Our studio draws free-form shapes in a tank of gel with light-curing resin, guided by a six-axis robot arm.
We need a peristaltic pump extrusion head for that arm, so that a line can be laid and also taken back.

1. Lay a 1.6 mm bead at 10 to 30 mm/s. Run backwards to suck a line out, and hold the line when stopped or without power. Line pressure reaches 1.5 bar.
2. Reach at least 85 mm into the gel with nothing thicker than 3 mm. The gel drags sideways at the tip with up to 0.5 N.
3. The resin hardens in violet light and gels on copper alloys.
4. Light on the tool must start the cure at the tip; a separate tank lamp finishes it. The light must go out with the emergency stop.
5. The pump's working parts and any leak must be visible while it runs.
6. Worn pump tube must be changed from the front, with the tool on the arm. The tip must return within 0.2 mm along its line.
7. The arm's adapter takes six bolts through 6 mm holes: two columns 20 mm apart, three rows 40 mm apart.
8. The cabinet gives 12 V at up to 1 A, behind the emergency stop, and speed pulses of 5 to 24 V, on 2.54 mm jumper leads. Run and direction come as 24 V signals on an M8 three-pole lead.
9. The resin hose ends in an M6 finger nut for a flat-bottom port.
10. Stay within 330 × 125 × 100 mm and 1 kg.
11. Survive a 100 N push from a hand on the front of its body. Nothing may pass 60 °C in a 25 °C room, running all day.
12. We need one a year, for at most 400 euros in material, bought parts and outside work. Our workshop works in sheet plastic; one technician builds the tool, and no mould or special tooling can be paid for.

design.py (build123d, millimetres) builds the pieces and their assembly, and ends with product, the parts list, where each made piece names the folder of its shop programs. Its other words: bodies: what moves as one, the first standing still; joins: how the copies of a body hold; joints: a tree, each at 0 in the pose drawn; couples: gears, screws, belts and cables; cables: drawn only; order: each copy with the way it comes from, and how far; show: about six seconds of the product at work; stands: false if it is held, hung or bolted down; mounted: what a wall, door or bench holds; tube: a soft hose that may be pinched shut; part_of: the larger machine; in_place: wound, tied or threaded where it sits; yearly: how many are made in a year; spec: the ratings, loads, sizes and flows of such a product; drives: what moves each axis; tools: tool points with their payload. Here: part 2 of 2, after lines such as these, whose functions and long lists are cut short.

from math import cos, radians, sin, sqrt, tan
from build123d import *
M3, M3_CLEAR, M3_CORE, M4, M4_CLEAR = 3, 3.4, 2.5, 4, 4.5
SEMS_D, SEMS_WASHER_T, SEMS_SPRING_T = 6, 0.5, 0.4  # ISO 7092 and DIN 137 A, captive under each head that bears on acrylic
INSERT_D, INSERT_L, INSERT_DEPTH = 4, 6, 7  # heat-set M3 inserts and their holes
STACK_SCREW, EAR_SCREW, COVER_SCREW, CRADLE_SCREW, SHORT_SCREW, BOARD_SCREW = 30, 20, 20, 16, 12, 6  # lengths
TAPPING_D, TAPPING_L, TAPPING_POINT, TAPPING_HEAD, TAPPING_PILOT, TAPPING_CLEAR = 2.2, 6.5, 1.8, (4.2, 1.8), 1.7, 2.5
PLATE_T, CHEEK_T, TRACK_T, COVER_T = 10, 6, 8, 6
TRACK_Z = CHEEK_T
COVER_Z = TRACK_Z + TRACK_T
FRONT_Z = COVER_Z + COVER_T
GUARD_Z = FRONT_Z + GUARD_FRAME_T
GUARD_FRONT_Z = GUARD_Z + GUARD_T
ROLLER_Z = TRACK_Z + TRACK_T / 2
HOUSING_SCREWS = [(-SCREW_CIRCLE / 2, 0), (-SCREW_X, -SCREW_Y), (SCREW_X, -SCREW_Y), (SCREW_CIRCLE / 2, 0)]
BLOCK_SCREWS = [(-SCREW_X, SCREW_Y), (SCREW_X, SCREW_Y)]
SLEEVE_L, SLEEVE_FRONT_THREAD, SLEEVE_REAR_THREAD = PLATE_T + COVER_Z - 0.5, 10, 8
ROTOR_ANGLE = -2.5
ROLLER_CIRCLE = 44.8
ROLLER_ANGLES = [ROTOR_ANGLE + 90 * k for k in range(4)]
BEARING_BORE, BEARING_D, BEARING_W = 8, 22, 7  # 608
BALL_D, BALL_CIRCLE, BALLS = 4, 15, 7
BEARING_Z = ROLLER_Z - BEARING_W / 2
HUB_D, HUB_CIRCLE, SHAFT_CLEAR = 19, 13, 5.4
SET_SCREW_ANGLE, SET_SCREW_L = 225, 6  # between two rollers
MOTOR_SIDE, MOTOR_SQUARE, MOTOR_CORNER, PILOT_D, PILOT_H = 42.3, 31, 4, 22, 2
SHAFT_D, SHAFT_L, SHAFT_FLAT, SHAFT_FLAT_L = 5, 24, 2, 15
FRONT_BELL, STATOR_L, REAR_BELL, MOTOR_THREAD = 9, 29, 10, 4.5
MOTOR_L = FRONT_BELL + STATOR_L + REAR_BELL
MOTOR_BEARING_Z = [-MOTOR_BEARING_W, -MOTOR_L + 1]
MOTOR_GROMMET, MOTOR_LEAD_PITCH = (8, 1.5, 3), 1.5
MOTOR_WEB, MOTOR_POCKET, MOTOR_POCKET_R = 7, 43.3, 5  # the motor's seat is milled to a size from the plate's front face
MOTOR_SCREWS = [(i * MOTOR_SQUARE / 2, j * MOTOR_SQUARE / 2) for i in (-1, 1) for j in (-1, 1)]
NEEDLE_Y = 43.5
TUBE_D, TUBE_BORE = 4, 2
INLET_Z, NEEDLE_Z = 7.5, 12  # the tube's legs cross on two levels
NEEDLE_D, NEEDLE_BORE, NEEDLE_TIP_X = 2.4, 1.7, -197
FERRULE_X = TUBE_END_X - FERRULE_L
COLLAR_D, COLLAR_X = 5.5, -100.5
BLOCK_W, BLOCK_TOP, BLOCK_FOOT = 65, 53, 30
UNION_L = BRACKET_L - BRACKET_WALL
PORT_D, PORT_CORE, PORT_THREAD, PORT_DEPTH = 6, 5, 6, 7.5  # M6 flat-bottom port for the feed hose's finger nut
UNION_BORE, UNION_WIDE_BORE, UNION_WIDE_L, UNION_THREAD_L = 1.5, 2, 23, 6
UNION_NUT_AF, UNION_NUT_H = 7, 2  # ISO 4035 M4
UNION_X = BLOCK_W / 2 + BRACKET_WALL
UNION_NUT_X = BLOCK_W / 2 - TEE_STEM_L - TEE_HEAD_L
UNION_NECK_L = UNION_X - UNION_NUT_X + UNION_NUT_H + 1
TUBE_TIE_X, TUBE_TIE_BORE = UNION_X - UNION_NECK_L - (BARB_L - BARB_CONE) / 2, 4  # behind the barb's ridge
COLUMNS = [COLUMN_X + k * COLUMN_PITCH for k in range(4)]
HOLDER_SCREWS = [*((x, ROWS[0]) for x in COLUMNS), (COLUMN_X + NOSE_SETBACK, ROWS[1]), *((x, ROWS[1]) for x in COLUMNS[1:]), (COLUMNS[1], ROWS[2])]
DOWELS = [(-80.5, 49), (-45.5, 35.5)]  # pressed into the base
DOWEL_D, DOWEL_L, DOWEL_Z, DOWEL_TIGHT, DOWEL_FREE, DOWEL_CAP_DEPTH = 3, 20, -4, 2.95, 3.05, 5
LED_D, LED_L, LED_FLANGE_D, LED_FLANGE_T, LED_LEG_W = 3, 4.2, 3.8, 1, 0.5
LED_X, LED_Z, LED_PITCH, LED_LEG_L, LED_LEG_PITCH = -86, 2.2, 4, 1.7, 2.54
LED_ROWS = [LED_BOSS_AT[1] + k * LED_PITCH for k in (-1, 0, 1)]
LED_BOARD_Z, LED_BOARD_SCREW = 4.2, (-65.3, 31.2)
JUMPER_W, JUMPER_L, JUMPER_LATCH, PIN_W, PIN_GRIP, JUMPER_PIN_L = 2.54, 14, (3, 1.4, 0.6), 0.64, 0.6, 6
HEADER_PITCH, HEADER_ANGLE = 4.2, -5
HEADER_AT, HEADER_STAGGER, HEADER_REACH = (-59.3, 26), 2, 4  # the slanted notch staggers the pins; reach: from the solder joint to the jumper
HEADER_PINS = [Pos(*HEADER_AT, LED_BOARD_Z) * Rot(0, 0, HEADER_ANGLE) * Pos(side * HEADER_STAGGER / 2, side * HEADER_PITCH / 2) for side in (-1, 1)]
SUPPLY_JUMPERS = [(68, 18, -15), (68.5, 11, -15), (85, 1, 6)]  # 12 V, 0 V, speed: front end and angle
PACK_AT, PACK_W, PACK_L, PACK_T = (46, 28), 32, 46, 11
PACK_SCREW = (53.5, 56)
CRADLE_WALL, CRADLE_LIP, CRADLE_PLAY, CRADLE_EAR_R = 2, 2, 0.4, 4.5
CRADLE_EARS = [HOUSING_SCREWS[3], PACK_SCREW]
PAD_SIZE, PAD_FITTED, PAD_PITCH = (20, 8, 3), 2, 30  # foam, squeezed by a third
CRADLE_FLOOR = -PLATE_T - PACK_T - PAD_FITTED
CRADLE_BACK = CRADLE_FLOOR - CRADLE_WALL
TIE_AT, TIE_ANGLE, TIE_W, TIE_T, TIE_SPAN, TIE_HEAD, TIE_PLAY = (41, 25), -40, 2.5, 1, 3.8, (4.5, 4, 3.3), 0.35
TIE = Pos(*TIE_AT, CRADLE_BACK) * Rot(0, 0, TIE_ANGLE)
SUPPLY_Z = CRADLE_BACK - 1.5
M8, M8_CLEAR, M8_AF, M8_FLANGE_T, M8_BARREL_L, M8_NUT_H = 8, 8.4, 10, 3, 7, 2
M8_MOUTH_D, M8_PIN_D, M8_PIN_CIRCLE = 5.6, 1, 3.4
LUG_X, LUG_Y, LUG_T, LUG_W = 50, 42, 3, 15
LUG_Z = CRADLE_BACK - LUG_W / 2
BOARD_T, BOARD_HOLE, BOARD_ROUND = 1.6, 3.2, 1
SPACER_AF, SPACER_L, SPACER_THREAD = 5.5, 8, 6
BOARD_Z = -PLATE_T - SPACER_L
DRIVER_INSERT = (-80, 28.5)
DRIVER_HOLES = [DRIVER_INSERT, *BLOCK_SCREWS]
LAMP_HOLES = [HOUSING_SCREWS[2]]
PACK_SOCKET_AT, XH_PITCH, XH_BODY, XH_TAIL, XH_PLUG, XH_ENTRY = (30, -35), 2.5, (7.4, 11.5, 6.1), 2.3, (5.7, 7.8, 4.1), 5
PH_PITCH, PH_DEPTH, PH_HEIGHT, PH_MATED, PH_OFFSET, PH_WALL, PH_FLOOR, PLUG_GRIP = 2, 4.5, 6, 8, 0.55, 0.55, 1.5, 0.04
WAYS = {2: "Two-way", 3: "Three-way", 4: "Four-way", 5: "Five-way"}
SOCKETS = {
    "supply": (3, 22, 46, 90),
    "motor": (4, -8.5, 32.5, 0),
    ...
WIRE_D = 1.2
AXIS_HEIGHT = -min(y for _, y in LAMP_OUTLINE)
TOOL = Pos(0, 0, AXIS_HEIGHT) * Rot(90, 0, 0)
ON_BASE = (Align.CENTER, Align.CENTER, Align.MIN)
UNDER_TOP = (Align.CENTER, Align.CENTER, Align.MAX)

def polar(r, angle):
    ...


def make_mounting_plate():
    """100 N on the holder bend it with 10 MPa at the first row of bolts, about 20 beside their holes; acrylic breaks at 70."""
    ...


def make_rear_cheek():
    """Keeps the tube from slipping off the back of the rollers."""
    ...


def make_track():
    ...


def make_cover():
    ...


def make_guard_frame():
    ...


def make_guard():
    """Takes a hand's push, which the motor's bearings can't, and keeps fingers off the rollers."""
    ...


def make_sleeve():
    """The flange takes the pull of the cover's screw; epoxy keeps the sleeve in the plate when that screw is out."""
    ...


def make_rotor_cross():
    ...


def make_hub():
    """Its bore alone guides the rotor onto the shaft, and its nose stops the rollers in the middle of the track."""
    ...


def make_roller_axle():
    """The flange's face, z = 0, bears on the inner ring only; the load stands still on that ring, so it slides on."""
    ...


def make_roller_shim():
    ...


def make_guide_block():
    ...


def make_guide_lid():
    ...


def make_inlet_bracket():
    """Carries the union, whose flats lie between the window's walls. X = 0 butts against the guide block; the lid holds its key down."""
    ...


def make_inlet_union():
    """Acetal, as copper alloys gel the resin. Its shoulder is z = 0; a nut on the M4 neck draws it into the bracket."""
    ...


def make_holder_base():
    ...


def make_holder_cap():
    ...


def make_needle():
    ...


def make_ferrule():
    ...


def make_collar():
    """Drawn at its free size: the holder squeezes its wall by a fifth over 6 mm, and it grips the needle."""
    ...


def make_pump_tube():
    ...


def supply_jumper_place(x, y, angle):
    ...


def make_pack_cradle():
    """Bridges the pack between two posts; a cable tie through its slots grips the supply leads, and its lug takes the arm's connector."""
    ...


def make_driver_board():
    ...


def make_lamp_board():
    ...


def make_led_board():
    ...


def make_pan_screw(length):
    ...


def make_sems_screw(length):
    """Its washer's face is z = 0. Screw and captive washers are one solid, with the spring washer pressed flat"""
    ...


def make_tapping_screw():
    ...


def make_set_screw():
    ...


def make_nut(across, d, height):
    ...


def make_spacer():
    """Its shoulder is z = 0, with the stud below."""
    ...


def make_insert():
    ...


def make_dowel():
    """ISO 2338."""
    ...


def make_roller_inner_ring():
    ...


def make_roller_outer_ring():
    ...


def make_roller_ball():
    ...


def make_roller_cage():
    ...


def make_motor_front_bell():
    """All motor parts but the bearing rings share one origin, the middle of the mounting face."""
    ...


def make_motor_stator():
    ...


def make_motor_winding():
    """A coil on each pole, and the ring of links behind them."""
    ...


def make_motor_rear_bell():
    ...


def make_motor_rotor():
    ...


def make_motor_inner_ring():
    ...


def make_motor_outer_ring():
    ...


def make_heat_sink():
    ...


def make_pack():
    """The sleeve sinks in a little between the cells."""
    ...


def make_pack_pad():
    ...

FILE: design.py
def make_cable_tie():
    """Drawn tight round the cradle's web, whose back is z = 0, and the three leads that lie on it."""
    with BuildPart() as tie:
        with BuildSketch(Plane.YZ):
            with Locations((0, (CRADLE_WALL - WIRE_D) / 2)):
                RectangleRounded(TIE_SPAN + 2 * TIE_T, CRADLE_WALL + WIRE_D + 2 * TIE_T, TIE_T)
                Rectangle(TIE_SPAN, CRADLE_WALL + WIRE_D, mode=Mode.SUBTRACT)
        extrude(amount=TIE_W / 2, both=True)
        with Locations((0, 0, -WIRE_D - TIE_T / 2)):
            Box(*TIE_HEAD, align=UNDER_TOP)
    return tie.part


def make_tube_tie():
    """Drawn tight round the tube, whose axis is X."""
    with BuildPart() as tie:
        with BuildSketch(Plane.YZ):
            Circle(TUBE_TIE_BORE / 2 + TIE_T)
            Circle(TUBE_TIE_BORE / 2, mode=Mode.SUBTRACT)
        extrude(amount=TIE_W / 2, both=True)
        with Locations((0, 0, (TUBE_TIE_BORE + TIE_T) / 2)):
            Box(*TIE_HEAD, align=ON_BASE)
    return tie.part


def make_arm_connector():
    """M8, three pins, to IEC 61076-2-104; its flange bears on z = 0, and the arm's lead screws on above."""
    with BuildPart() as connector:
        with BuildSketch():
            RegularPolygon(M8_AF / 2, 6, major_radius=False)
        extrude(amount=M8_FLANGE_T)
        Cylinder(M8 / 2, M8_BARREL_L, align=UNDER_TOP)
        with Locations((0, 0, M8_FLANGE_T)):
            Cylinder(M8 / 2, M8_BARREL_L, align=ON_BASE)
            Cylinder(M8_MOUTH_D / 2, M8_BARREL_L, align=ON_BASE, mode=Mode.SUBTRACT)
            with PolarLocations(M8_PIN_CIRCLE / 2, 3, angular_range=270):
                Cylinder(M8_PIN_D / 2, M8_BARREL_L - 1, align=ON_BASE)
    return connector.part


def make_led():
    """The flange's front is z = 0; the legs are bent toward +X, down to the board."""
    with BuildPart() as led:
        Cylinder(LED_D / 2, LED_L, align=ON_BASE)
        fillet(led.edges().sort_by(Axis.Z)[-1], LED_D / 2 - 0.1)
        Cylinder(LED_FLANGE_D / 2, LED_FLANGE_T, align=UNDER_TOP)
        for k, x in enumerate((LED_LEG_PITCH / 2, -LED_LEG_PITCH / 2)):
            bend = LED_FLANGE_T + LED_LEG_L + k * LED_LEG_PITCH
            with Locations((x, 0)):
                Box(LED_LEG_W, LED_LEG_W, bend + LED_LEG_W / 2, align=UNDER_TOP)
            with Locations((x, 0, -bend)):
                Box(LED_BOARD_Z - LED_Z - x, LED_LEG_W, LED_LEG_W, align=(Align.MIN, Align.CENTER, Align.CENTER))
    return led.part


def make_header_pin():
    """Right-angled; its origin is its solder joint, on the board."""
    with BuildPart() as pin:
        Box(PIN_W, PIN_W, (JUMPER_W + PIN_W) / 2, align=ON_BASE)
        with Locations((0, 0, JUMPER_W / 2)):
            Box(HEADER_REACH + JUMPER_PIN_L, PIN_W, PIN_W, align=(Align.MIN, Align.CENTER, Align.CENTER))
        with Locations((HEADER_REACH, 0)):
            Box(JUMPER_W, JUMPER_W, JUMPER_W, align=(Align.MAX, Align.CENTER, Align.MIN))
    return pin.part


def make_jumper_housing():
    """Its front end is x = 0; the wire leaves toward -X."""
    with BuildPart() as housing:
        Box(JUMPER_L, JUMPER_W, JUMPER_W, align=(Align.MAX, Align.CENTER, Align.CENTER))
        Box(JUMPER_L / 2, PIN_GRIP, PIN_GRIP, align=(Align.MAX, Align.CENTER, Align.CENTER), mode=Mode.SUBTRACT)
        with Locations(Plane((-JUMPER_L, 0, 0), z_dir=(-1, 0, 0))):
            Hole(WIRE_D / 2 + 0.1, JUMPER_L / 2)
        with Locations((-JUMPER_L / 2 + 1, 0, JUMPER_W / 2)):
            Box(*JUMPER_LATCH, mode=Mode.SUBTRACT)
    return housing.part


def make_jumper_pin():
    with BuildPart() as pin:
        with Locations((JUMPER_PIN_L, 0)):
            Box(JUMPER_PIN_L + JUMPER_L / 2, PIN_W, PIN_W, align=(Align.MAX, Align.CENTER, Align.CENTER))
        chamfer(pin.faces().sort_by(Axis.X)[-1].edges(), 0.2)
    return pin.part


def plug_outline(ways, grip=0):
    with BuildSketch() as outline:
        with Locations((0, -PH_OFFSET)):
            Rectangle(PH_PITCH * (ways + 1) - 2 * PH_WALL - grip, PH_DEPTH - 2 * PH_WALL - grip)
            Rectangle(PH_PITCH * (ways - 1) - grip, PH_DEPTH / 2, align=(Align.CENTER, Align.MIN))  # the key
    return outline.sketch


def make_socket(ways):
    """JST PH; the origin is the middle of its row of pins, on the board."""
    room = plug_outline(ways, PLUG_GRIP)
    with BuildPart() as socket:
        with Locations((0, -PH_OFFSET)):
            Box(PH_PITCH * (ways + 1), PH_DEPTH, PH_HEIGHT, align=ON_BASE)
        extrude(Pos(0, 0, PH_FLOOR) * room, PH_HEIGHT, mode=Mode.SUBTRACT)
    return socket.part


def make_plug(ways):
    outline = plug_outline(ways)
    with BuildPart() as plug:
        extrude(Pos(0, 0, PH_FLOOR) * outline, PH_MATED - PH_FLOOR)
        with Locations((0, -PH_OFFSET, PH_MATED)):
            Box(PH_PITCH * (ways + 1), PH_DEPTH - 2 * PH_WALL, 1, align=UNDER_TOP)
    return plug.part


def make_pack_plug(grip=0):
    """JST XH; it shares its socket's origin, and leaves toward -Y."""
    width, length, height = XH_PLUG
    with BuildPart() as plug:
        with BuildSketch(Plane((0, XH_TAIL - XH_BODY[1] + XH_ENTRY, XH_BODY[2] / 2), x_dir=(1, 0, 0), z_dir=(0, -1, 0))):
            Rectangle(width - grip, height - grip)
            Rectangle(XH_PITCH - grip, XH_BODY[2] / 2, align=(Align.CENTER, Align.MIN))  # the key
        extrude(amount=length)
    return plug.part


def make_pack_socket():
    room = make_pack_plug(PLUG_GRIP)
    with BuildPart() as socket:
        with Locations((0, XH_TAIL)):
            Box(*XH_BODY, align=(Align.CENTER, Align.MAX, Align.MIN))
        add(room, mode=Mode.SUBTRACT)
    return socket.part


# ---------------------------------------------------------------- places

ALONG_X = Rot(0, 90, 0)
FROM_BEHIND = Rot(180, 0, 0)
ROTOR = TOOL * Rot(0, 0, ROTOR_ANGLE)
MOTOR = TOOL * Pos(0, 0, -MOTOR_WEB)
ARMS = [ROTOR * Rot(0, 0, 90 * k) for k in range(4)]
ROLLERS = [arm * Pos(ROLLER_CIRCLE / 2, 0) for arm in ARMS]
CAGES = [roller * Pos(0, 0, ROLLER_Z) for roller in ROLLERS]
PACK_SOCKET = Pos(*PACK_SOCKET_AT, BOARD_Z - BOARD_T) * FROM_BEHIND
LAMP_JUMPERS = [pin * Pos(HEADER_REACH, 0, -JUMPER_W / 2) * Rot(0, 0, 180) for pin in HEADER_PINS]
BOARD_SCREWS = DRIVER_HOLES + LAMP_HOLES
PLATE_INSERTS = HOLDER_SCREWS + [DRIVER_INSERT]
ARM_CONNECTOR = Pos(LUG_X, LUG_Y, LUG_Z) * ALONG_X * Rot(0, 0, 90)


def socket_place(name):
    _, x, y, angle = SOCKETS[name]
    return Pos(x, y, BOARD_Z - BOARD_T) * FROM_BEHIND * Rot(0, 0, angle)


def sockets_of(ways):
    return [TOOL * socket_place(name) for name, socket in SOCKETS.items() if socket[0] == ways]


if __name__ == "__main__":
    sleeve, axle, shim, spacer, dowel = make_sleeve(), make_roller_axle(), make_roller_shim(), make_spacer(), make_dowel()
    inner_ring, outer_ring, cage, ball = make_roller_inner_ring(), make_roller_outer_ring(), make_roller_cage(), make_roller_ball()
    insert, pad = make_insert(), make_pack_pad()
    motor_inner, motor_outer = make_motor_inner_ring(), make_motor_outer_ring()
    led, header_pin, jumper, jumper_pin = make_led(), make_header_pin(), make_jumper_housing(), make_jumper_pin()
    screw = {length: make_pan_screw(length) for length in (EAR_SCREW, BOARD_SCREW)}
    sems = {length: make_sems_screw(length) for length in (STACK_SCREW, COVER_SCREW, CRADLE_SCREW, SHORT_SCREW)}
    socket, plug = ({ways: make(ways) for ways in WAYS} for make in (make_socket, make_plug))
    assembly = Compound(children=[
        TOOL * make_mounting_plate(),  # Mounting plate-1
        *[TOOL * Pos(*p, -PLATE_T) * FROM_BEHIND * insert for p in PLATE_INSERTS],  # Plate insert
        TOOL * make_rear_cheek(),  # Rear cheek-1
        TOOL * Pos(0, 0, TRACK_Z) * make_track(),  # Track-1
        TOOL * Pos(0, 0, COVER_Z) * make_cover(),  # Cover-1
        TOOL * Pos(0, 0, FRONT_Z) * make_guard_frame(),  # Guard frame-1
        TOOL * Pos(0, 0, GUARD_Z) * make_guard(),  # Guard-1
        *[TOOL * Pos(*p, -PLATE_T) * sleeve for p in HOUSING_SCREWS + BLOCK_SCREWS],  # Sleeve
        MOTOR * make_motor_front_bell(),  # Motor front bell-1
        MOTOR * make_motor_stator(),  # Motor stator-1
        MOTOR * make_motor_winding(),  # Motor winding-1
        MOTOR * make_motor_rear_bell(),  # Motor rear bell-1
        MOTOR * Rot(0, 0, ROTOR_ANGLE + SET_SCREW_ANGLE) * make_motor_rotor(),  # Motor rotor-1
        *[MOTOR * Pos(0, 0, z) * motor_inner for z in MOTOR_BEARING_Z],  # Motor inner ring
        *[MOTOR * Pos(0, 0, z) * motor_outer for z in MOTOR_BEARING_Z],  # Motor outer ring
        MOTOR * Pos(0, 0, -MOTOR_L) * FROM_BEHIND * make_heat_sink(),  # Heat sink-1
        *[TOOL * Pos(*p) * sems[SHORT_SCREW] for p in MOTOR_SCREWS],  # Motor screw
        ROTOR * Pos(0, 0, COVER_Z) * make_rotor_cross(),  # Rotor cross-1
        ROTOR * Pos(0, 0, TRACK_Z) * Rot(0, 0, SET_SCREW_ANGLE) * make_hub(),  # Hub-1
        ROTOR * Rot(0, 0, SET_SCREW_ANGLE) * Pos(SHAFT_FLAT + SET_SCREW_L, 0, ROLLER_Z) * ALONG_X * make_set_screw(),  # Set screw-1
        *[arm * Pos(HUB_CIRCLE / 2, 0, FRONT_Z) * sems[SHORT_SCREW] for arm in ARMS],  # Hub screw
        *[roller * Pos(0, 0, BEARING_Z) * axle for roller in ROLLERS],  # Roller axle
        *[roller * Pos(0, 0, BEARING_Z + BEARING_W) * shim for roller in ROLLERS],  # Roller shim
        *[roller * Pos(0, 0, FRONT_Z) * sems[SHORT_SCREW] for roller in ROLLERS],  # Roller screw
        *[place * inner_ring for place in CAGES],  # Roller inner ring
        *[place * outer_ring for place in CAGES],  # Roller outer ring
        *[place * cage for place in CAGES],  # Roller cage
        *[place * Pos(polar(BALL_CIRCLE / 2, 360 * k / BALLS)) * ball for place in CAGES for k in range(BALLS)],  # Roller ball
        TOOL * make_guide_block(),  # Guide block-1
        TOOL * Pos(0, 0, COVER_Z) * make_guide_lid(),  # Guide lid-1
        TOOL * Pos(BLOCK_W / 2, NEEDLE_Y) * make_inlet_bracket(),  # Inlet bracket-1
        TOOL * Pos(UNION_X, NEEDLE_Y, INLET_Z) * ALONG_X * make_inlet_union(),  # Inlet union-1
        TOOL * Pos(UNION_NUT_X, NEEDLE_Y, INLET_Z) * ALONG_X * FROM_BEHIND * make_nut(UNION_NUT_AF, M4, UNION_NUT_H),  # Union nut-1
        TOOL * Pos(TUBE_TIE_X, NEEDLE_Y, INLET_Z) * make_tube_tie(),  # Tube tie-1
        TOOL * make_pump_tube(),  # Pump tube-1
        TOOL * make_holder_base(),  # Holder base-1
        TOOL * make_holder_cap(),  # Holder cap-1
        *[TOOL * Pos(*p, DOWEL_Z) * dowel for p in DOWELS],  # Dowel
        TOOL * Pos(NEEDLE_TIP_X, NEEDLE_Y, NEEDLE_Z) * ALONG_X * make_needle(),  # Needle-1
        TOOL * Pos(FERRULE_X, NEEDLE_Y, NEEDLE_Z) * ALONG_X * make_ferrule(),  # Ferrule-1
        TOOL * Pos(COLLAR_X, NEEDLE_Y, NEEDLE_Z) * ALONG_X * make_collar(),  # Collar-1
        *[TOOL * Pos(*p, FRONT_Z) * sems[STACK_SCREW] for p in HOLDER_SCREWS],  # Stack screw
        *[TOOL * Pos(*p, GUARD_FRONT_Z) * sems[COVER_SCREW] for p in BLOCK_SCREWS],  # Lid screw
        *[TOOL * Pos(*p, GUARD_FRONT_Z) * sems[COVER_SCREW] for p in HOUSING_SCREWS],  # Cover screw
        TOOL * Pos(*PACK_SCREW) * sems[CRADLE_SCREW],  # Cradle screw-1
        TOOL * Pos(*PACK_SCREW, -PLATE_T) * insert,  # Cradle insert-1
        TOOL * Pos(*CRADLE_EARS[0], CRADLE_BACK) * FROM_BEHIND * screw[EAR_SCREW],  # Ear screw-1
        *[TOOL * Pos(*p, -PLATE_T) * FROM_BEHIND * spacer for p in BOARD_SCREWS],  # Spacer
        *[TOOL * Pos(*p, BOARD_Z - BOARD_T) * FROM_BEHIND * screw[BOARD_SCREW] for p in BOARD_SCREWS],  # Board screw
        TOOL * Pos(*PACK_AT, -PLATE_T - PACK_T / 2) * make_pack(),  # Battery pack-1
        TOOL * make_pack_cradle(),  # Pack cradle-1
        *[TOOL * Pos(*PACK_AT, CRADLE_FLOOR) * Pos(0, side * PAD_PITCH / 2) * pad for side in (-1, 1)],  # Pack pad
        TOOL * TIE * make_cable_tie(),  # Cable tie-1
        TOOL * ARM_CONNECTOR * make_arm_connector(),  # Arm connector-1
        TOOL * ARM_CONNECTOR * Pos(0, 0, -LUG_T) * FROM_BEHIND * make_nut(M8_AF, M8, M8_NUT_H),  # Connector nut-1
        TOOL * Pos(0, 0, BOARD_Z) * FROM_BEHIND * make_driver_board(),  # Driver board-1
        TOOL * Pos(0, 0, BOARD_Z) * FROM_BEHIND * make_lamp_board(),  # Lamp board-1
        *[place * socket[2] for place in sockets_of(2)],  # Two-way socket
        *[place * socket[3] for place in sockets_of(3)],  # Three-way socket
        *[place * socket[4] for place in sockets_of(4)],  # Four-way socket
        *[place * socket[5] for place in sockets_of(5)],  # Five-way socket
        *[place * plug[2] for place in sockets_of(2)],  # Two-way plug
        *[place * plug[3] for place in sockets_of(3)],  # Three-way plug
        *[place * plug[4] for place in sockets_of(4)],  # Four-way plug
        *[place * plug[5] for place in sockets_of(5)],  # Five-way plug
        TOOL * PACK_SOCKET * make_pack_socket(),  # Pack socket-1
        TOOL * PACK_SOCKET * make_pack_plug(),  # Pack plug-1
        *[TOOL * Pos(LED_X, y, LED_Z) * Rot(0, -90, 0) * led for y in LED_ROWS],  # UV LED
        TOOL * Pos(0, 0, LED_BOARD_Z + BOARD_T) * FROM_BEHIND * make_led_board(),  # LED board-1
        TOOL * Pos(*LED_BOARD_SCREW, LED_BOARD_Z) * FROM_BEHIND * make_tapping_screw(),  # LED board screw-1
        *[TOOL * place * FROM_BEHIND * header_pin for place in HEADER_PINS],  # Header pin
        *[TOOL * place * jumper for place in LAMP_JUMPERS],  # Lamp jumper
        *[TOOL * supply_jumper_place(*j) * jumper for j in SUPPLY_JUMPERS],  # Supply jumper
        *[TOOL * supply_jumper_place(*j) * jumper_pin for j in SUPPLY_JUMPERS],  # Supply pin
    ])


# ---------------------------------------------------------------- product


def at(x, y, z):
    """A point of the tool frame in the product's frame."""
    return [x, -z, y + AXIS_HEIGHT]


def way(x, y, z):
    return [x, -z, y]


def copies(name, count):
    return [f"{name}-{k + 1}" for k in range(count)]


def put(names, source, travel=60):
    return {"put": [names] if isinstance(names, str) else names, "from": source, "travel": travel}


def made(folder, material, finish):
    return {"folder": folder, "material": material, "finish": finish}


def plug_end(name, pin):
    """Where the wire of that pin leaves its plug, and the way out."""
    offset_x = (pin - (SOCKETS[name][0] + 1) / 2) * PH_PITCH
    return tuple((socket_place(name) * Pos(offset_x, 0, PH_MATED)).position), (0, 0, -1)


def jumper_lead(place, depth=JUMPER_L / 2):
    """A point on a jumper's wire, so far behind its front end, and the way out; the crimp lies half way."""
    return tuple((place * Pos(-depth, 0)).position), tuple(-place.x_axis.direction)


def jumper_wire(colour, place, between, end):
    return wire(colour, jumper_lead(place), [jumper_lead(place, JUMPER_L), *between], end)


def under_tie(row):
    """A supply lead's way in and out under the cable tie."""
    return [jumper_lead(TIE * Pos(0, row * WIRE_D, -WIRE_D / 2), depth) for depth in (-TIE_W / 2, TIE_W / 2)]


def thread(male, d, pitch, start, end):
    """A thread along a piece's Z."""
    return {"male": male, "d": d, "pitch": pitch, "from": [0, 0, start], "to": [0, 0, end]}


def pan_screw(length):
    """On nylon or a board. Its thread runs free, so 0.15 N m give 250 N, and 16 MPa under the head."""
    return {"bought": f"ISO7045 M3x{length}", "finish": "stainless steel"}


def sems_screw(length):
    """On acrylic. Its thread runs free, so 0.09 N m give 150 N and 8 MPa; the spring washer keeps that through creep and warmth."""
    return {"bought": f"pan head sems screw M3 x {length}, cross recess, with captive spring washer and washer", "material": "stainless steel 304", "finish": "stainless steel",
            "grams": round(0.45 + 0.045 * length, 1), "threads": [thread(True, M3, 0.5, 0, SEMS_WASHER_T + SEMS_SPRING_T - length)]}


def pack_plug_end(pin):
    return tuple((PACK_SOCKET * Pos((pin - 1.5) * XH_PITCH, XH_TAIL - XH_BODY[1] + XH_ENTRY - XH_PLUG[1], XH_BODY[2] / 2)).position), (0, 1, 0)


def connector_lead(row):
    return (LUG_X - M8_BARREL_L, LUG_Y + row * M8_PIN_CIRCLE / 2, LUG_Z), (-1, 0, 0)


def wire(colour, start, between, end):
    """start and end: a terminal and the way out of it; between: points, or a point with its heading."""
    stops = [start, *(p if len(p) == 2 else (p, None) for p in between), (end[0], tuple(-c for c in end[1]))]
    points = [Vector(p) for p, _ in stops]
    headings = [Vector(h) if h else (points[k + 1] - points[k]).normalized() + (points[k] - points[k - 1]).normalized() for k, (_, h) in enumerate(stops)]
    return {"d": WIRE_D, "finish": f"{colour} plastic", "through": [["frame", at(*p), way(*h.normalized())] for p, h in zip(points, headings)]}


def roller_bearing(k):
    return [f"Roller inner ring-{k}", f"Roller outer ring-{k}", f"Roller cage-{k}", *(f"Roller ball-{BALLS * (k - 1) + n + 1}" for n in range(BALLS))]


FRONT, BEHIND, REAR, AHEAD = way(0, 0, 1), way(0, 0, -1), way(1, 0, 0), way(-1, 0, 0)
STEPPER = "NEMA 17 stepper motor 42 x 48, 1.8 deg, 1.2 A and 3.3 ohm a phase, 0.55 N m, with leads"
OPEN_608 = "open ball bearing 608, 8 x 22 x 7"
MALE_JUMPER = "male jumper plug 2.54 mm, 3 A"
MOTOR_PARTS = ["Motor front bell-1", "Motor stator-1", "Motor winding-1", "Motor rear bell-1", "Motor rotor-1", *copies("Motor inner ring", 2), *copies("Motor outer ring", 2)]
ROTOR_PARTS = ["Motor rotor-1", *copies("Motor inner ring", 2), "Rotor cross-1", "Hub-1", "Set screw-1", *copies("Roller ball", 4 * BALLS),
               *(copy for name in ("Hub screw", "Roller axle", "Roller shim", "Roller screw", "Roller inner ring", "Roller cage") for copy in copies(name, 4))]
DRIVER_SOCKETS = [f"{word} socket-1" for word in WAYS.values()]
LAMP_SOCKETS = [*copies("Two-way socket", 3)[1:], "Pack socket-1"]
LED_PARTS = [*copies("UV LED", 3), *copies("Header pin", 2)]
PLUGS = [*copies("Two-way plug", 3), "Three-way plug-1", "Four-way plug-1", "Five-way plug-1"]
PACK_LEAD_X, PACK_LEAD_Z = PACK_AT[0] + PACK_W / 2, -PLATE_T - PACK_T / 2
SUPPLY_PLACES = [supply_jumper_place(*jumper) for jumper in SUPPLY_JUMPERS]
MOTOR_LEAD = (MOTOR_SIDE / 2 + MOTOR_GROMMET[1], -MOTOR_WEB - MOTOR_L + REAR_BELL / 2)

product = {
    "name": "Peristaltic pump extrusion end effector",
    "yearly": 1,
    "part_of": "six-axis robot arm",
    "stands": False,
    "mounted": ["Mounting plate-1"],
    "pieces": {
        "Mounting plate": made("mounting_plate", "acrylic", "clear"),
        "Rear cheek": made("rear_cheek", "acrylic", "clear"),
        "Track": made("track", "acrylic", "clear"),
        "Cover": made("cover", "acrylic", "clear"),
        "Guard frame": made("guard_frame", "acrylic", "clear"),
        "Guard": made("guard", "acrylic", "clear"),
        "Sleeve": {**made("sleeve", "aluminium 6061-T6", "aluminium"),
                   "threads": [thread(False, M3, 0.5, SLEEVE_L, SLEEVE_L - SLEEVE_FRONT_THREAD), thread(False, M3, 0.5, 0, SLEEVE_REAR_THREAD)]},
        "Rotor cross": made("rotor_cross", "acrylic", "clear"),
        "Hub": made("hub", "aluminium 6061-T6", "aluminium"),
        "Roller axle": made("roller_axle", "stainless steel 303", "stainless steel"),
        "Roller shim": made("roller_shim", "stainless steel 304", "stainless steel"),
        "Guide block": made("guide_block", "acetal (POM)", "white plastic"),
        "Guide lid": made("guide_lid", "acrylic", "clear"),
        "Inlet bracket": made("inlet_bracket", "PA12", "white plastic"),
        "Inlet union": {**made("inlet_union", "acetal (POM)", "black plastic"),
                        "threads": [thread(True, M4, 0.7, -UNION_NECK_L, UNION_THREAD_L - UNION_NECK_L), thread(False, PORT_D, 1, UNION_L, UNION_L - PORT_THREAD)]},
        "Holder base": made("holder_base", "acetal (POM)", "white plastic"),
        "Holder cap": made("holder_cap", "acrylic", "clear"),
        "Needle": made("needle", "stainless steel 304", "stainless steel"),
        "Ferrule": made("ferrule", "stainless steel 303", "stainless steel"),
        "Collar": made("collar", "silicone", "#e6e4df plastic"),
        "Pack cradle": made("pack_cradle", "PA12", "white plastic"),
        "Driver board": made("driver_board", "FR4", "green plastic"),
        "Lamp board": made("lamp_board", "FR4", "#3c5f8f plastic"),
        "LED board": made("led_board", "FR4", "white plastic"),
        "Pump tube": {"bought": "black peristaltic pump tube 2 x 4, opaque to ultraviolet", "material": "rubber EPDM", "finish": "black rubber", "tube": TUBE_D, "grams": 3},
        "Motor front bell": {"bought": STEPPER, "material": "aluminium A380", "finish": "aluminium", "grams": 30,
                             "threads": [{"male": False, "d": M3, "pitch": 0.5, "from": [x, y, 0], "to": [x, y, -MOTOR_THREAD]} for x, y in MOTOR_SCREWS]},
        "Motor stator": {"bought": STEPPER, "material": "electrical steel M400-50A", "finish": "blackened steel", "grams": 150},
        "Motor winding": {"bought": STEPPER, "material": "copper", "finish": "copper", "grams": 45},
        "Motor rear bell": {"bought": STEPPER, "material": "aluminium A380", "finish": "aluminium", "grams": 30},
        "Motor rotor": {"bought": STEPPER, "material": "stainless steel 303", "finish": "stainless steel", "grams": 85},
        "Motor inner ring": {"bought": STEPPER, "material": "bearing steel 100Cr6", "finish": "steel", "grams": 1.5},
        "Motor outer ring": {"bought": STEPPER, "material": "bearing steel 100Cr6", "finish": "steel", "grams": 3.5},
        "Roller inner ring": {"bought": OPEN_608, "material": "bearing steel 100Cr6", "finish": "chrome", "grams": 2.8},
        "Roller outer ring": {"bought": OPEN_608, "material": "bearing steel 100Cr6", "finish": "chrome", "grams": 5.9},
        "Roller cage": {"bought": OPEN_608, "material": "PA6-GF30", "finish": "#2e2418 plastic", "grams": 0.3},
        "Roller ball": {"bought": OPEN_608, "material": "bearing steel 100Cr6", "finish": "chrome", "grams": 0.26},
        "Heat sink": {"bought": "self-adhesive heat sink 40 x 40 x 11, 13 K/W", "material": "aluminium 6063-T6", "finish": "aluminium", "grams": 19},
        "Motor screw": sems_screw(SHORT_SCREW),
        "Hub screw": sems_screw(SHORT_SCREW),
        "Roller screw": sems_screw(SHORT_SCREW),
        "Cover screw": sems_screw(COVER_SCREW),
        "Cradle screw": sems_screw(CRADLE_SCREW),
        "Stack screw": sems_screw(STACK_SCREW),
        "Lid screw": sems_screw(COVER_SCREW),
        "Ear screw": pan_screw(EAR_SCREW),
        "Board screw": pan_screw(BOARD_SCREW),
        "LED board screw": {"bought": f"TAPPING {TAPPING_D}x{TAPPING_L}", "finish": "stainless steel"},
        "Set screw": {"bought": f"ISO4026 M3x{SET_SCREW_L} with locking patch"},
        "Plate insert": {"bought": f"INSERT M3x{INSERT_L}"},
        "Cradle insert": {"bought": f"INSERT M3x{INSERT_L}"},
        "Union nut": {"bought": "ISO4035 M4", "finish": "stainless steel"},
        "Dowel": {"bought": f"ISO2338 {DOWEL_D}x{DOWEL_L}"},
        "Spacer": {"bought": f"hexagon spacer M3 x {SPACER_L}, male and female", "material": "brass C360", "finish": "nickel", "grams": 1.7,
                   "threads": [thread(True, M3, 0.5, 0, -SPACER_THREAD), thread(False, M3, 0.5, SPACER_L, SPACER_L - SPACER_THREAD)]},
        "Arm connector": {"bought": "M8 panel connector, 3 pins, male, 60 V 3 A, with leads", "material": "brass C360", "finish": "nickel", "grams": 5,
                          "threads": [thread(True, M8, 0.5, 0, -M8_BARREL_L)]},
        "Connector nut": {"bought": "panel nut M8 x 0.5, 10 across flats", "material": "brass C360", "finish": "nickel", "grams": 0.6, "threads": [thread(False, M8, 0.5, 0, M8_NUT_H)]},
        "Battery pack": {"bought": "NiMH battery pack 3.6 V 600 mAh, three AAA cells in shrink sleeve, with leads", "material": "PVC", "finish": "#8fb35c plastic", "grams": 37},
        "Pack pad": {"bought": "self-adhesive soft foam pad 20 x 8 x 3", "material": "foam", "finish": "black rubber", "grams": 0.05},
        **{name: {"bought": "cable tie 2.5 x 100, cut off at its head", "material": "PA6", "finish": "black plastic", "grams": 0.1} for name in ("Cable tie", "Tube tie")},
        "UV LED": {"bought": "ultraviolet LED lamp 3 mm, 400 nm, 3.2 V 20 mA", "material": "acrylic", "finish": "clear", "grams": 0.2},
        "Header pin": {"bought": "single header pin 2.54 mm, right-angled", "material": "brass C260", "finish": "brass", "grams": 0.1},
        "Lamp jumper": {"bought": "female jumper plug 2.54 mm, 3 A", "material": "PA6", "finish": "black plastic", "grams": 0.2},
        "Supply jumper": {"bought": MALE_JUMPER, "material": "PA6", "finish": "black plastic", "grams": 0.1},
        "Supply pin": {"bought": MALE_JUMPER, "material": "brass C260", "finish": "nickel", "grams": 0.04},
        **{f"Pack {kind}": {"bought": f"JST XH side-entry {kind}, 2 ways, 3 A", "material": "PA6", "finish": "black plastic", "grams": 0.3} for kind in ("socket", "plug")},
        **{f"{word} {kind}": {"bought": f"JST PH {kind}, {ways} ways, 2 A", "material": "PA6", "finish": "#ece6d6 plastic", "grams": 0.1 * ways}
           for ways, word in WAYS.items() for kind in ("socket", "plug")},
    },
    "bodies": {"frame": ["Mounting plate-1"], "rotor": ROTOR_PARTS, **{f"roller {k}": [f"Roller outer ring-{k}"] for k in range(1, 5)}},
    "joins": [
        # The inserts are pressed in hot
        *([name, "Mounting plate-1", "press"] for name in copies("Plate insert", len(PLATE_INSERTS))),
        ["Cradle insert-1", "Pack cradle-1", "press"],
        # Epoxy
        *([name, "Mounting plate-1", "glue"] for name in copies("Sleeve", 6)),
        ["Ferrule-1", "Needle-1", "glue"],
        *([name, "Holder base-1", "press"] for name in copies("Dowel", 2)),
        # Collar and tube are stretched over the needle and the barb, and the holder squeezes them on the needle
        ["Collar-1", "Needle-1", "press"],
        ["Pump tube-1", "Needle-1", "press"],
        ["Pump tube-1", "Inlet union-1", "press"],
        ["Tube tie-1", "Pump tube-1", "tie"],
        ["Heat sink-1", "Motor rear bell-1", "glue"],
        *([name, "Pack cradle-1", "glue"] for name in copies("Pack pad", 2)),
        ["Cable tie-1", "Pack cradle-1", "tie"],
        *([name, "Driver board-1", "solder"] for name in DRIVER_SOCKETS),
        *([name, "Lamp board-1", "solder"] for name in LAMP_SOCKETS),
        *([name, "LED board-1", "solder"] for name in LED_PARTS),
        # Plugs and jumpers hold by their sprung contacts, and pull off by hand
        *([name, name.replace("plug", "socket"), "press"] for name in (*PLUGS, "Pack plug-1")),
        *([f"Lamp jumper-{k}", f"Header pin-{k}", "press"] for k in (1, 2)),
    ],
    "joints": [
        {"name": "pump", "type": "hinge", "on": "frame", "moves": "rotor", "at": at(0, 0, ROLLER_Z), "axis": FRONT},
        *({"name": f"roller {k + 1}", "type": "hinge", "on": "rotor", "moves": f"roller {k + 1}", "at": at(*tuple(polar(ROLLER_CIRCLE / 2, angle))[:2], ROLLER_Z), "axis": FRONT}
          for k, angle in enumerate(ROLLER_ANGLES)),
    ],
    "couples": [{"follows": f"roller {k}", "drive": "pump", "friction": True, "between": [f"Roller outer ring-{k}", "Pump tube-1"]} for k in range(1, 5)],
    # Microstepped at 1.2 A peak, the motor gives 0.7 of its holding torque; the tube asks for about 0.15 N m.
    # It loses 4.8 W: with its heat sink (6 K/W in all) it reaches 54 C if it never stops. The driver is disabled while the run input is off.
    "drives": [{"joint": "pump", "by": ["Motor stator-1", "Motor rotor-1"], "rated": 0.3, "peak": 0.38, "speed": 180, "brake": False}],
    "tools": [{"on": "Needle-1", "at": at(NEEDLE_TIP_X, NEEDLE_Y, NEEDLE_Z), "payload_kg": 0.002}],

    # Rails and leads
    # 12 V, 0.6 A from the arm's cabinet, behind its emergency stop: two jumper pins -> supply plug -> 2 A fuse and diode -> A4988 and Nano.
    # 5 V, 60 mA from the Nano's regulator: the A4988's logic and the lamp board's control line.
    # 3.6 V, 30 mA from the pack (4.2 V, 60 mA when freshly charged): red and black pair -> lamp board's fuse -> grey pair -> three LEDs, a resistor each -> switching transistor.
    # Motor, 1.2 A peak a phase: A4988 -> motor plug -> four leads. It has no brake or encoder; the steps are counted.
    # Speed: pulses of 5 to 24 V on the third jumper pin. Run and direction: the arm's 24 V outputs, 5 mA each -> M8 connector -> five-way plug -> two optocouplers.
    # The stop takes the 12 V away: the motor stands, the control line falls and the lamps go out.
    "cables": [
        # motor
        *(wire(colour, (((pin - 2.5) * MOTOR_LEAD_PITCH, *MOTOR_LEAD), (0, 1, 0)), [], plug_end("motor", pin))
          for pin, colour in enumerate(("black", "green", "red", "blue"), 1)),
        # 12 V, 0 V and speed; the jumpers hang on their leads, which the tie grips
        jumper_wire("red", SUPPLY_PLACES[0], [*under_tie(1), (34, 37, -28.5), (32.5, 50, -40.5), (24, 54.5, -40)], plug_end("supply", 1)),
        jumper_wire("black", SUPPLY_PLACES[1], [*under_tie(0), (33.5, 33.5, -29), (27, 44, -37)], plug_end("supply", 2)),
        jumper_wire("#4a4440", SUPPLY_PLACES[2], [(61, 2.5, SUPPLY_Z), (50, 12.5, SUPPLY_Z), *under_tie(-1), (32, 30, -30), (25.5, 39, -38)], plug_end("supply", 3)),
        # run, common and direction, over the driver board
        *(wire(colour, connector_lead(row), [((24, 45 + 2 * row, -46), (-1, 0.1, -0.1)), ((-22, 49 + 2 * row, -42), (-1, 0, 0.15))], plug_end("arm", 3 + 2 * row))
          for row, colour in ((-1, "brown"), (0, "blue"), (1, "black"))),
        # pack; r is the radius of the lead's loop
        *(wire(colour, ((PACK_LEAD_X, 2.7 + r, PACK_LEAD_Z), (1, -0.15, 0)),
               [((PACK_LEAD_X + r - 0.3, 2.5, PACK_LEAD_Z), (0, -1, 0)), ((58.5 + r / 3, 0.6 - r, PACK_LEAD_Z - 1), (-1, -0.55, -0.1)), (50, -r - 1.6, -18), (29 + 1.5 * r, -r - 5, -22)],
               pack_plug_end(pin)) for pin, colour, r in ((1, "red", 4.7), (2, "black", 5.9))),
        # lamps: through the plate's window, over the motor and down its side
        *(jumper_wire(colour, LAMP_JUMPERS[k], [
            ((-37.2 + 2.5 * k, 22.2 + 3.6 * k, -0.9), (1, 0, -1.5)), ((-23, 23 + 2 * k, -12.5), (1, 0, -0.1)), ((15, 23 + 2 * k, -12.5), (1, 0, 0)),
            ((23 + 2 * k, 15, -14), (0, -1, -0.3)), (23 + 2 * k, -10, -28), (21.8 + 1.8 * k, -21.8, -36)], plug_end("lamps", 2 - k))
          for k, colour in enumerate(("#4a4440", "#8a8782"))),
        # lamp control
        wire("red", plug_end("lamp out", 1), [(17.5, 29, -40), (23, 17, -44), (23, -22, -44), (23.5, -36, -41), (17.5, -43.5, -39), (9, -37, -37.5)], plug_end("lamp in", 1)),
        wire("black", plug_end("lamp out", 2), [(19.5, 30, -39), (24.8, 17, -42), (24.8, -15, -41), (20.5, -27, -40)], plug_end("lamp in", 2)),
    ],
    "order": [
        {"put": ["Mounting plate-1"]},
        put(copies("Plate insert", len(PLATE_INSERTS)), BEHIND, 20),
        put(copies("Sleeve", 6), BEHIND),
        put(MOTOR_PARTS, BEHIND),
        put(copies("Motor screw", 4), FRONT),
        put("Heat sink-1", BEHIND),
        put("Rear cheek-1", FRONT),
        put("Guide block-1", FRONT),
        {"group": "rotor", "steps": [
            {"put": ["Rotor cross-1"]},
            put("Hub-1", BEHIND, 30),
            put(copies("Hub screw", 4), FRONT, 30),
            put(copies("Roller shim", 4), BEHIND, 30),
            *(put(roller_bearing(k), BEHIND, 30) for k in range(1, 5)),
            put(copies("Roller axle", 4), BEHIND, 30),
            put(copies("Roller screw", 4), FRONT, 30),
        ]},
        put("@rotor", FRONT),
        put("Set screw-1", way(*polar(1, ROTOR_ANGLE + SET_SCREW_ANGLE))),
        put("Track-1", FRONT),
        {"group": "holder", "steps": [
            {"put": ["Holder base-1"]},
            {"group": "leds", "steps": [{"put": ["LED board-1"]}, *(put(name, BEHIND, 20) for name in LED_PARTS)]},
            put("@leds", BEHIND, 20),
            put("LED board screw-1", BEHIND, 20),
            put(copies("Lamp jumper", 2), way(*polar(1, HEADER_ANGLE)), 20),
            put(copies("Dowel", 2), FRONT, 30),
        ]},
        put("@holder", FRONT),
        # The resin line is put together in the hand and laid in from the front, while the rotor is turned to draw the tube into the track.
        {"group": "line", "steps": [
            {"put": ["Inlet bracket-1"]},
            put("Inlet union-1", REAR, 50),
            put("Union nut-1", AHEAD, 20),
            put("Pump tube-1", AHEAD, 10),
            {"put": ["Tube tie-1"], "in_place": "tied"},
            {"group": "needle", "steps": [{"put": ["Needle-1"]}, put("Ferrule-1", REAR, 30), put("Collar-1", AHEAD, 120)]},
            put("@needle", AHEAD, 20),
        ]},
        put("@line", FRONT),
        put("Holder cap-1", FRONT),
        put("Guide lid-1", FRONT),
        put("Cover-1", FRONT),
        put("Guard frame-1", FRONT),
        put("Guard-1", FRONT),
        put([*copies("Stack screw", len(HOLDER_SCREWS)), *copies("Lid screw", 2), *copies("Cover screw", 4)], FRONT),
        put("Battery pack-1", BEHIND),
        # The tie is only threaded here, and is drawn tight last, over the supply leads
        {"group": "cradle", "steps": [
            {"put": ["Pack cradle-1"]},
            put("Cradle insert-1", FRONT, 20),
            put("Arm connector-1", REAR, 30),
            put("Connector nut-1", AHEAD, 30),
            put(copies("Pack pad", 2), FRONT, 30),
            {"put": ["Cable tie-1"], "in_place": "tied"},
        ]},
        put("@cradle", BEHIND),
        put("Ear screw-1", BEHIND),
        put("Cradle screw-1", FRONT),
        put(copies("Spacer", len(BOARD_SCREWS)), BEHIND),
        {"group": "driver", "steps": [{"put": ["Driver board-1"]}, put(DRIVER_SOCKETS, BEHIND, 20)]},
        put("@driver", BEHIND),
        {"group": "lamp", "steps": [{"put": ["Lamp board-1"]}, put(LAMP_SOCKETS, BEHIND, 20)]},
        put("@lamp", BEHIND),
        put(copies("Board screw", len(BOARD_SCREWS)), BEHIND),
        put(PLUGS, BEHIND),
        put("Pack plug-1", way(0, 1, 0), 12),
        *(put([f"Supply jumper-{k}", f"Supply pin-{k}"], way(*polar(1, angle)), 50) for k, (_, _, angle) in enumerate(SUPPLY_JUMPERS, 1)),
    ],
    "show": [{"move": {"pump": 540}, "seconds": 3.5, "steady": True}, {"move": {"pump": 360}, "seconds": 1.5}, {"light": True, "seconds": 1}],
    "spec": {
        "grams": 910,
        "volts": 12,
        "watts": 7,
        "mates": [["Mounting plate-1", "NEMA 17"], ["Inlet union-1", "M6"]],
        "loads": [{"on": "Needle-1", "newtons": 0.5, "way": way(0, 1, 0), "at": at(NEEDLE_TIP_X, NEEDLE_Y, NEEDLE_Z)},  # drag in the gel; a harder knock than 5 N bends the needle
                  {"on": "Holder cap-1", "newtons": 100, "way": BEHIND, "at": at(COLUMNS[1], NEEDLE_Y, FRONT_Z)},  # a hand leaning on it
                  {"on": "Guard-1", "newtons": 100, "way": BEHIND, "at": at(0, 0, GUARD_FRONT_Z)},  # the same hand over the rotor
                  {"joint": "pump", "newton_metres": 0.55}],
        "flows": [{"of": "resin", "bar": 1.5, "in": at(UNION_X + UNION_L - 1, NEEDLE_Y, INLET_Z), "out": at(NEEDLE_TIP_X + 1, NEEDLE_Y, NEEDLE_Z), "bore": UNION_BORE}],
    },
}
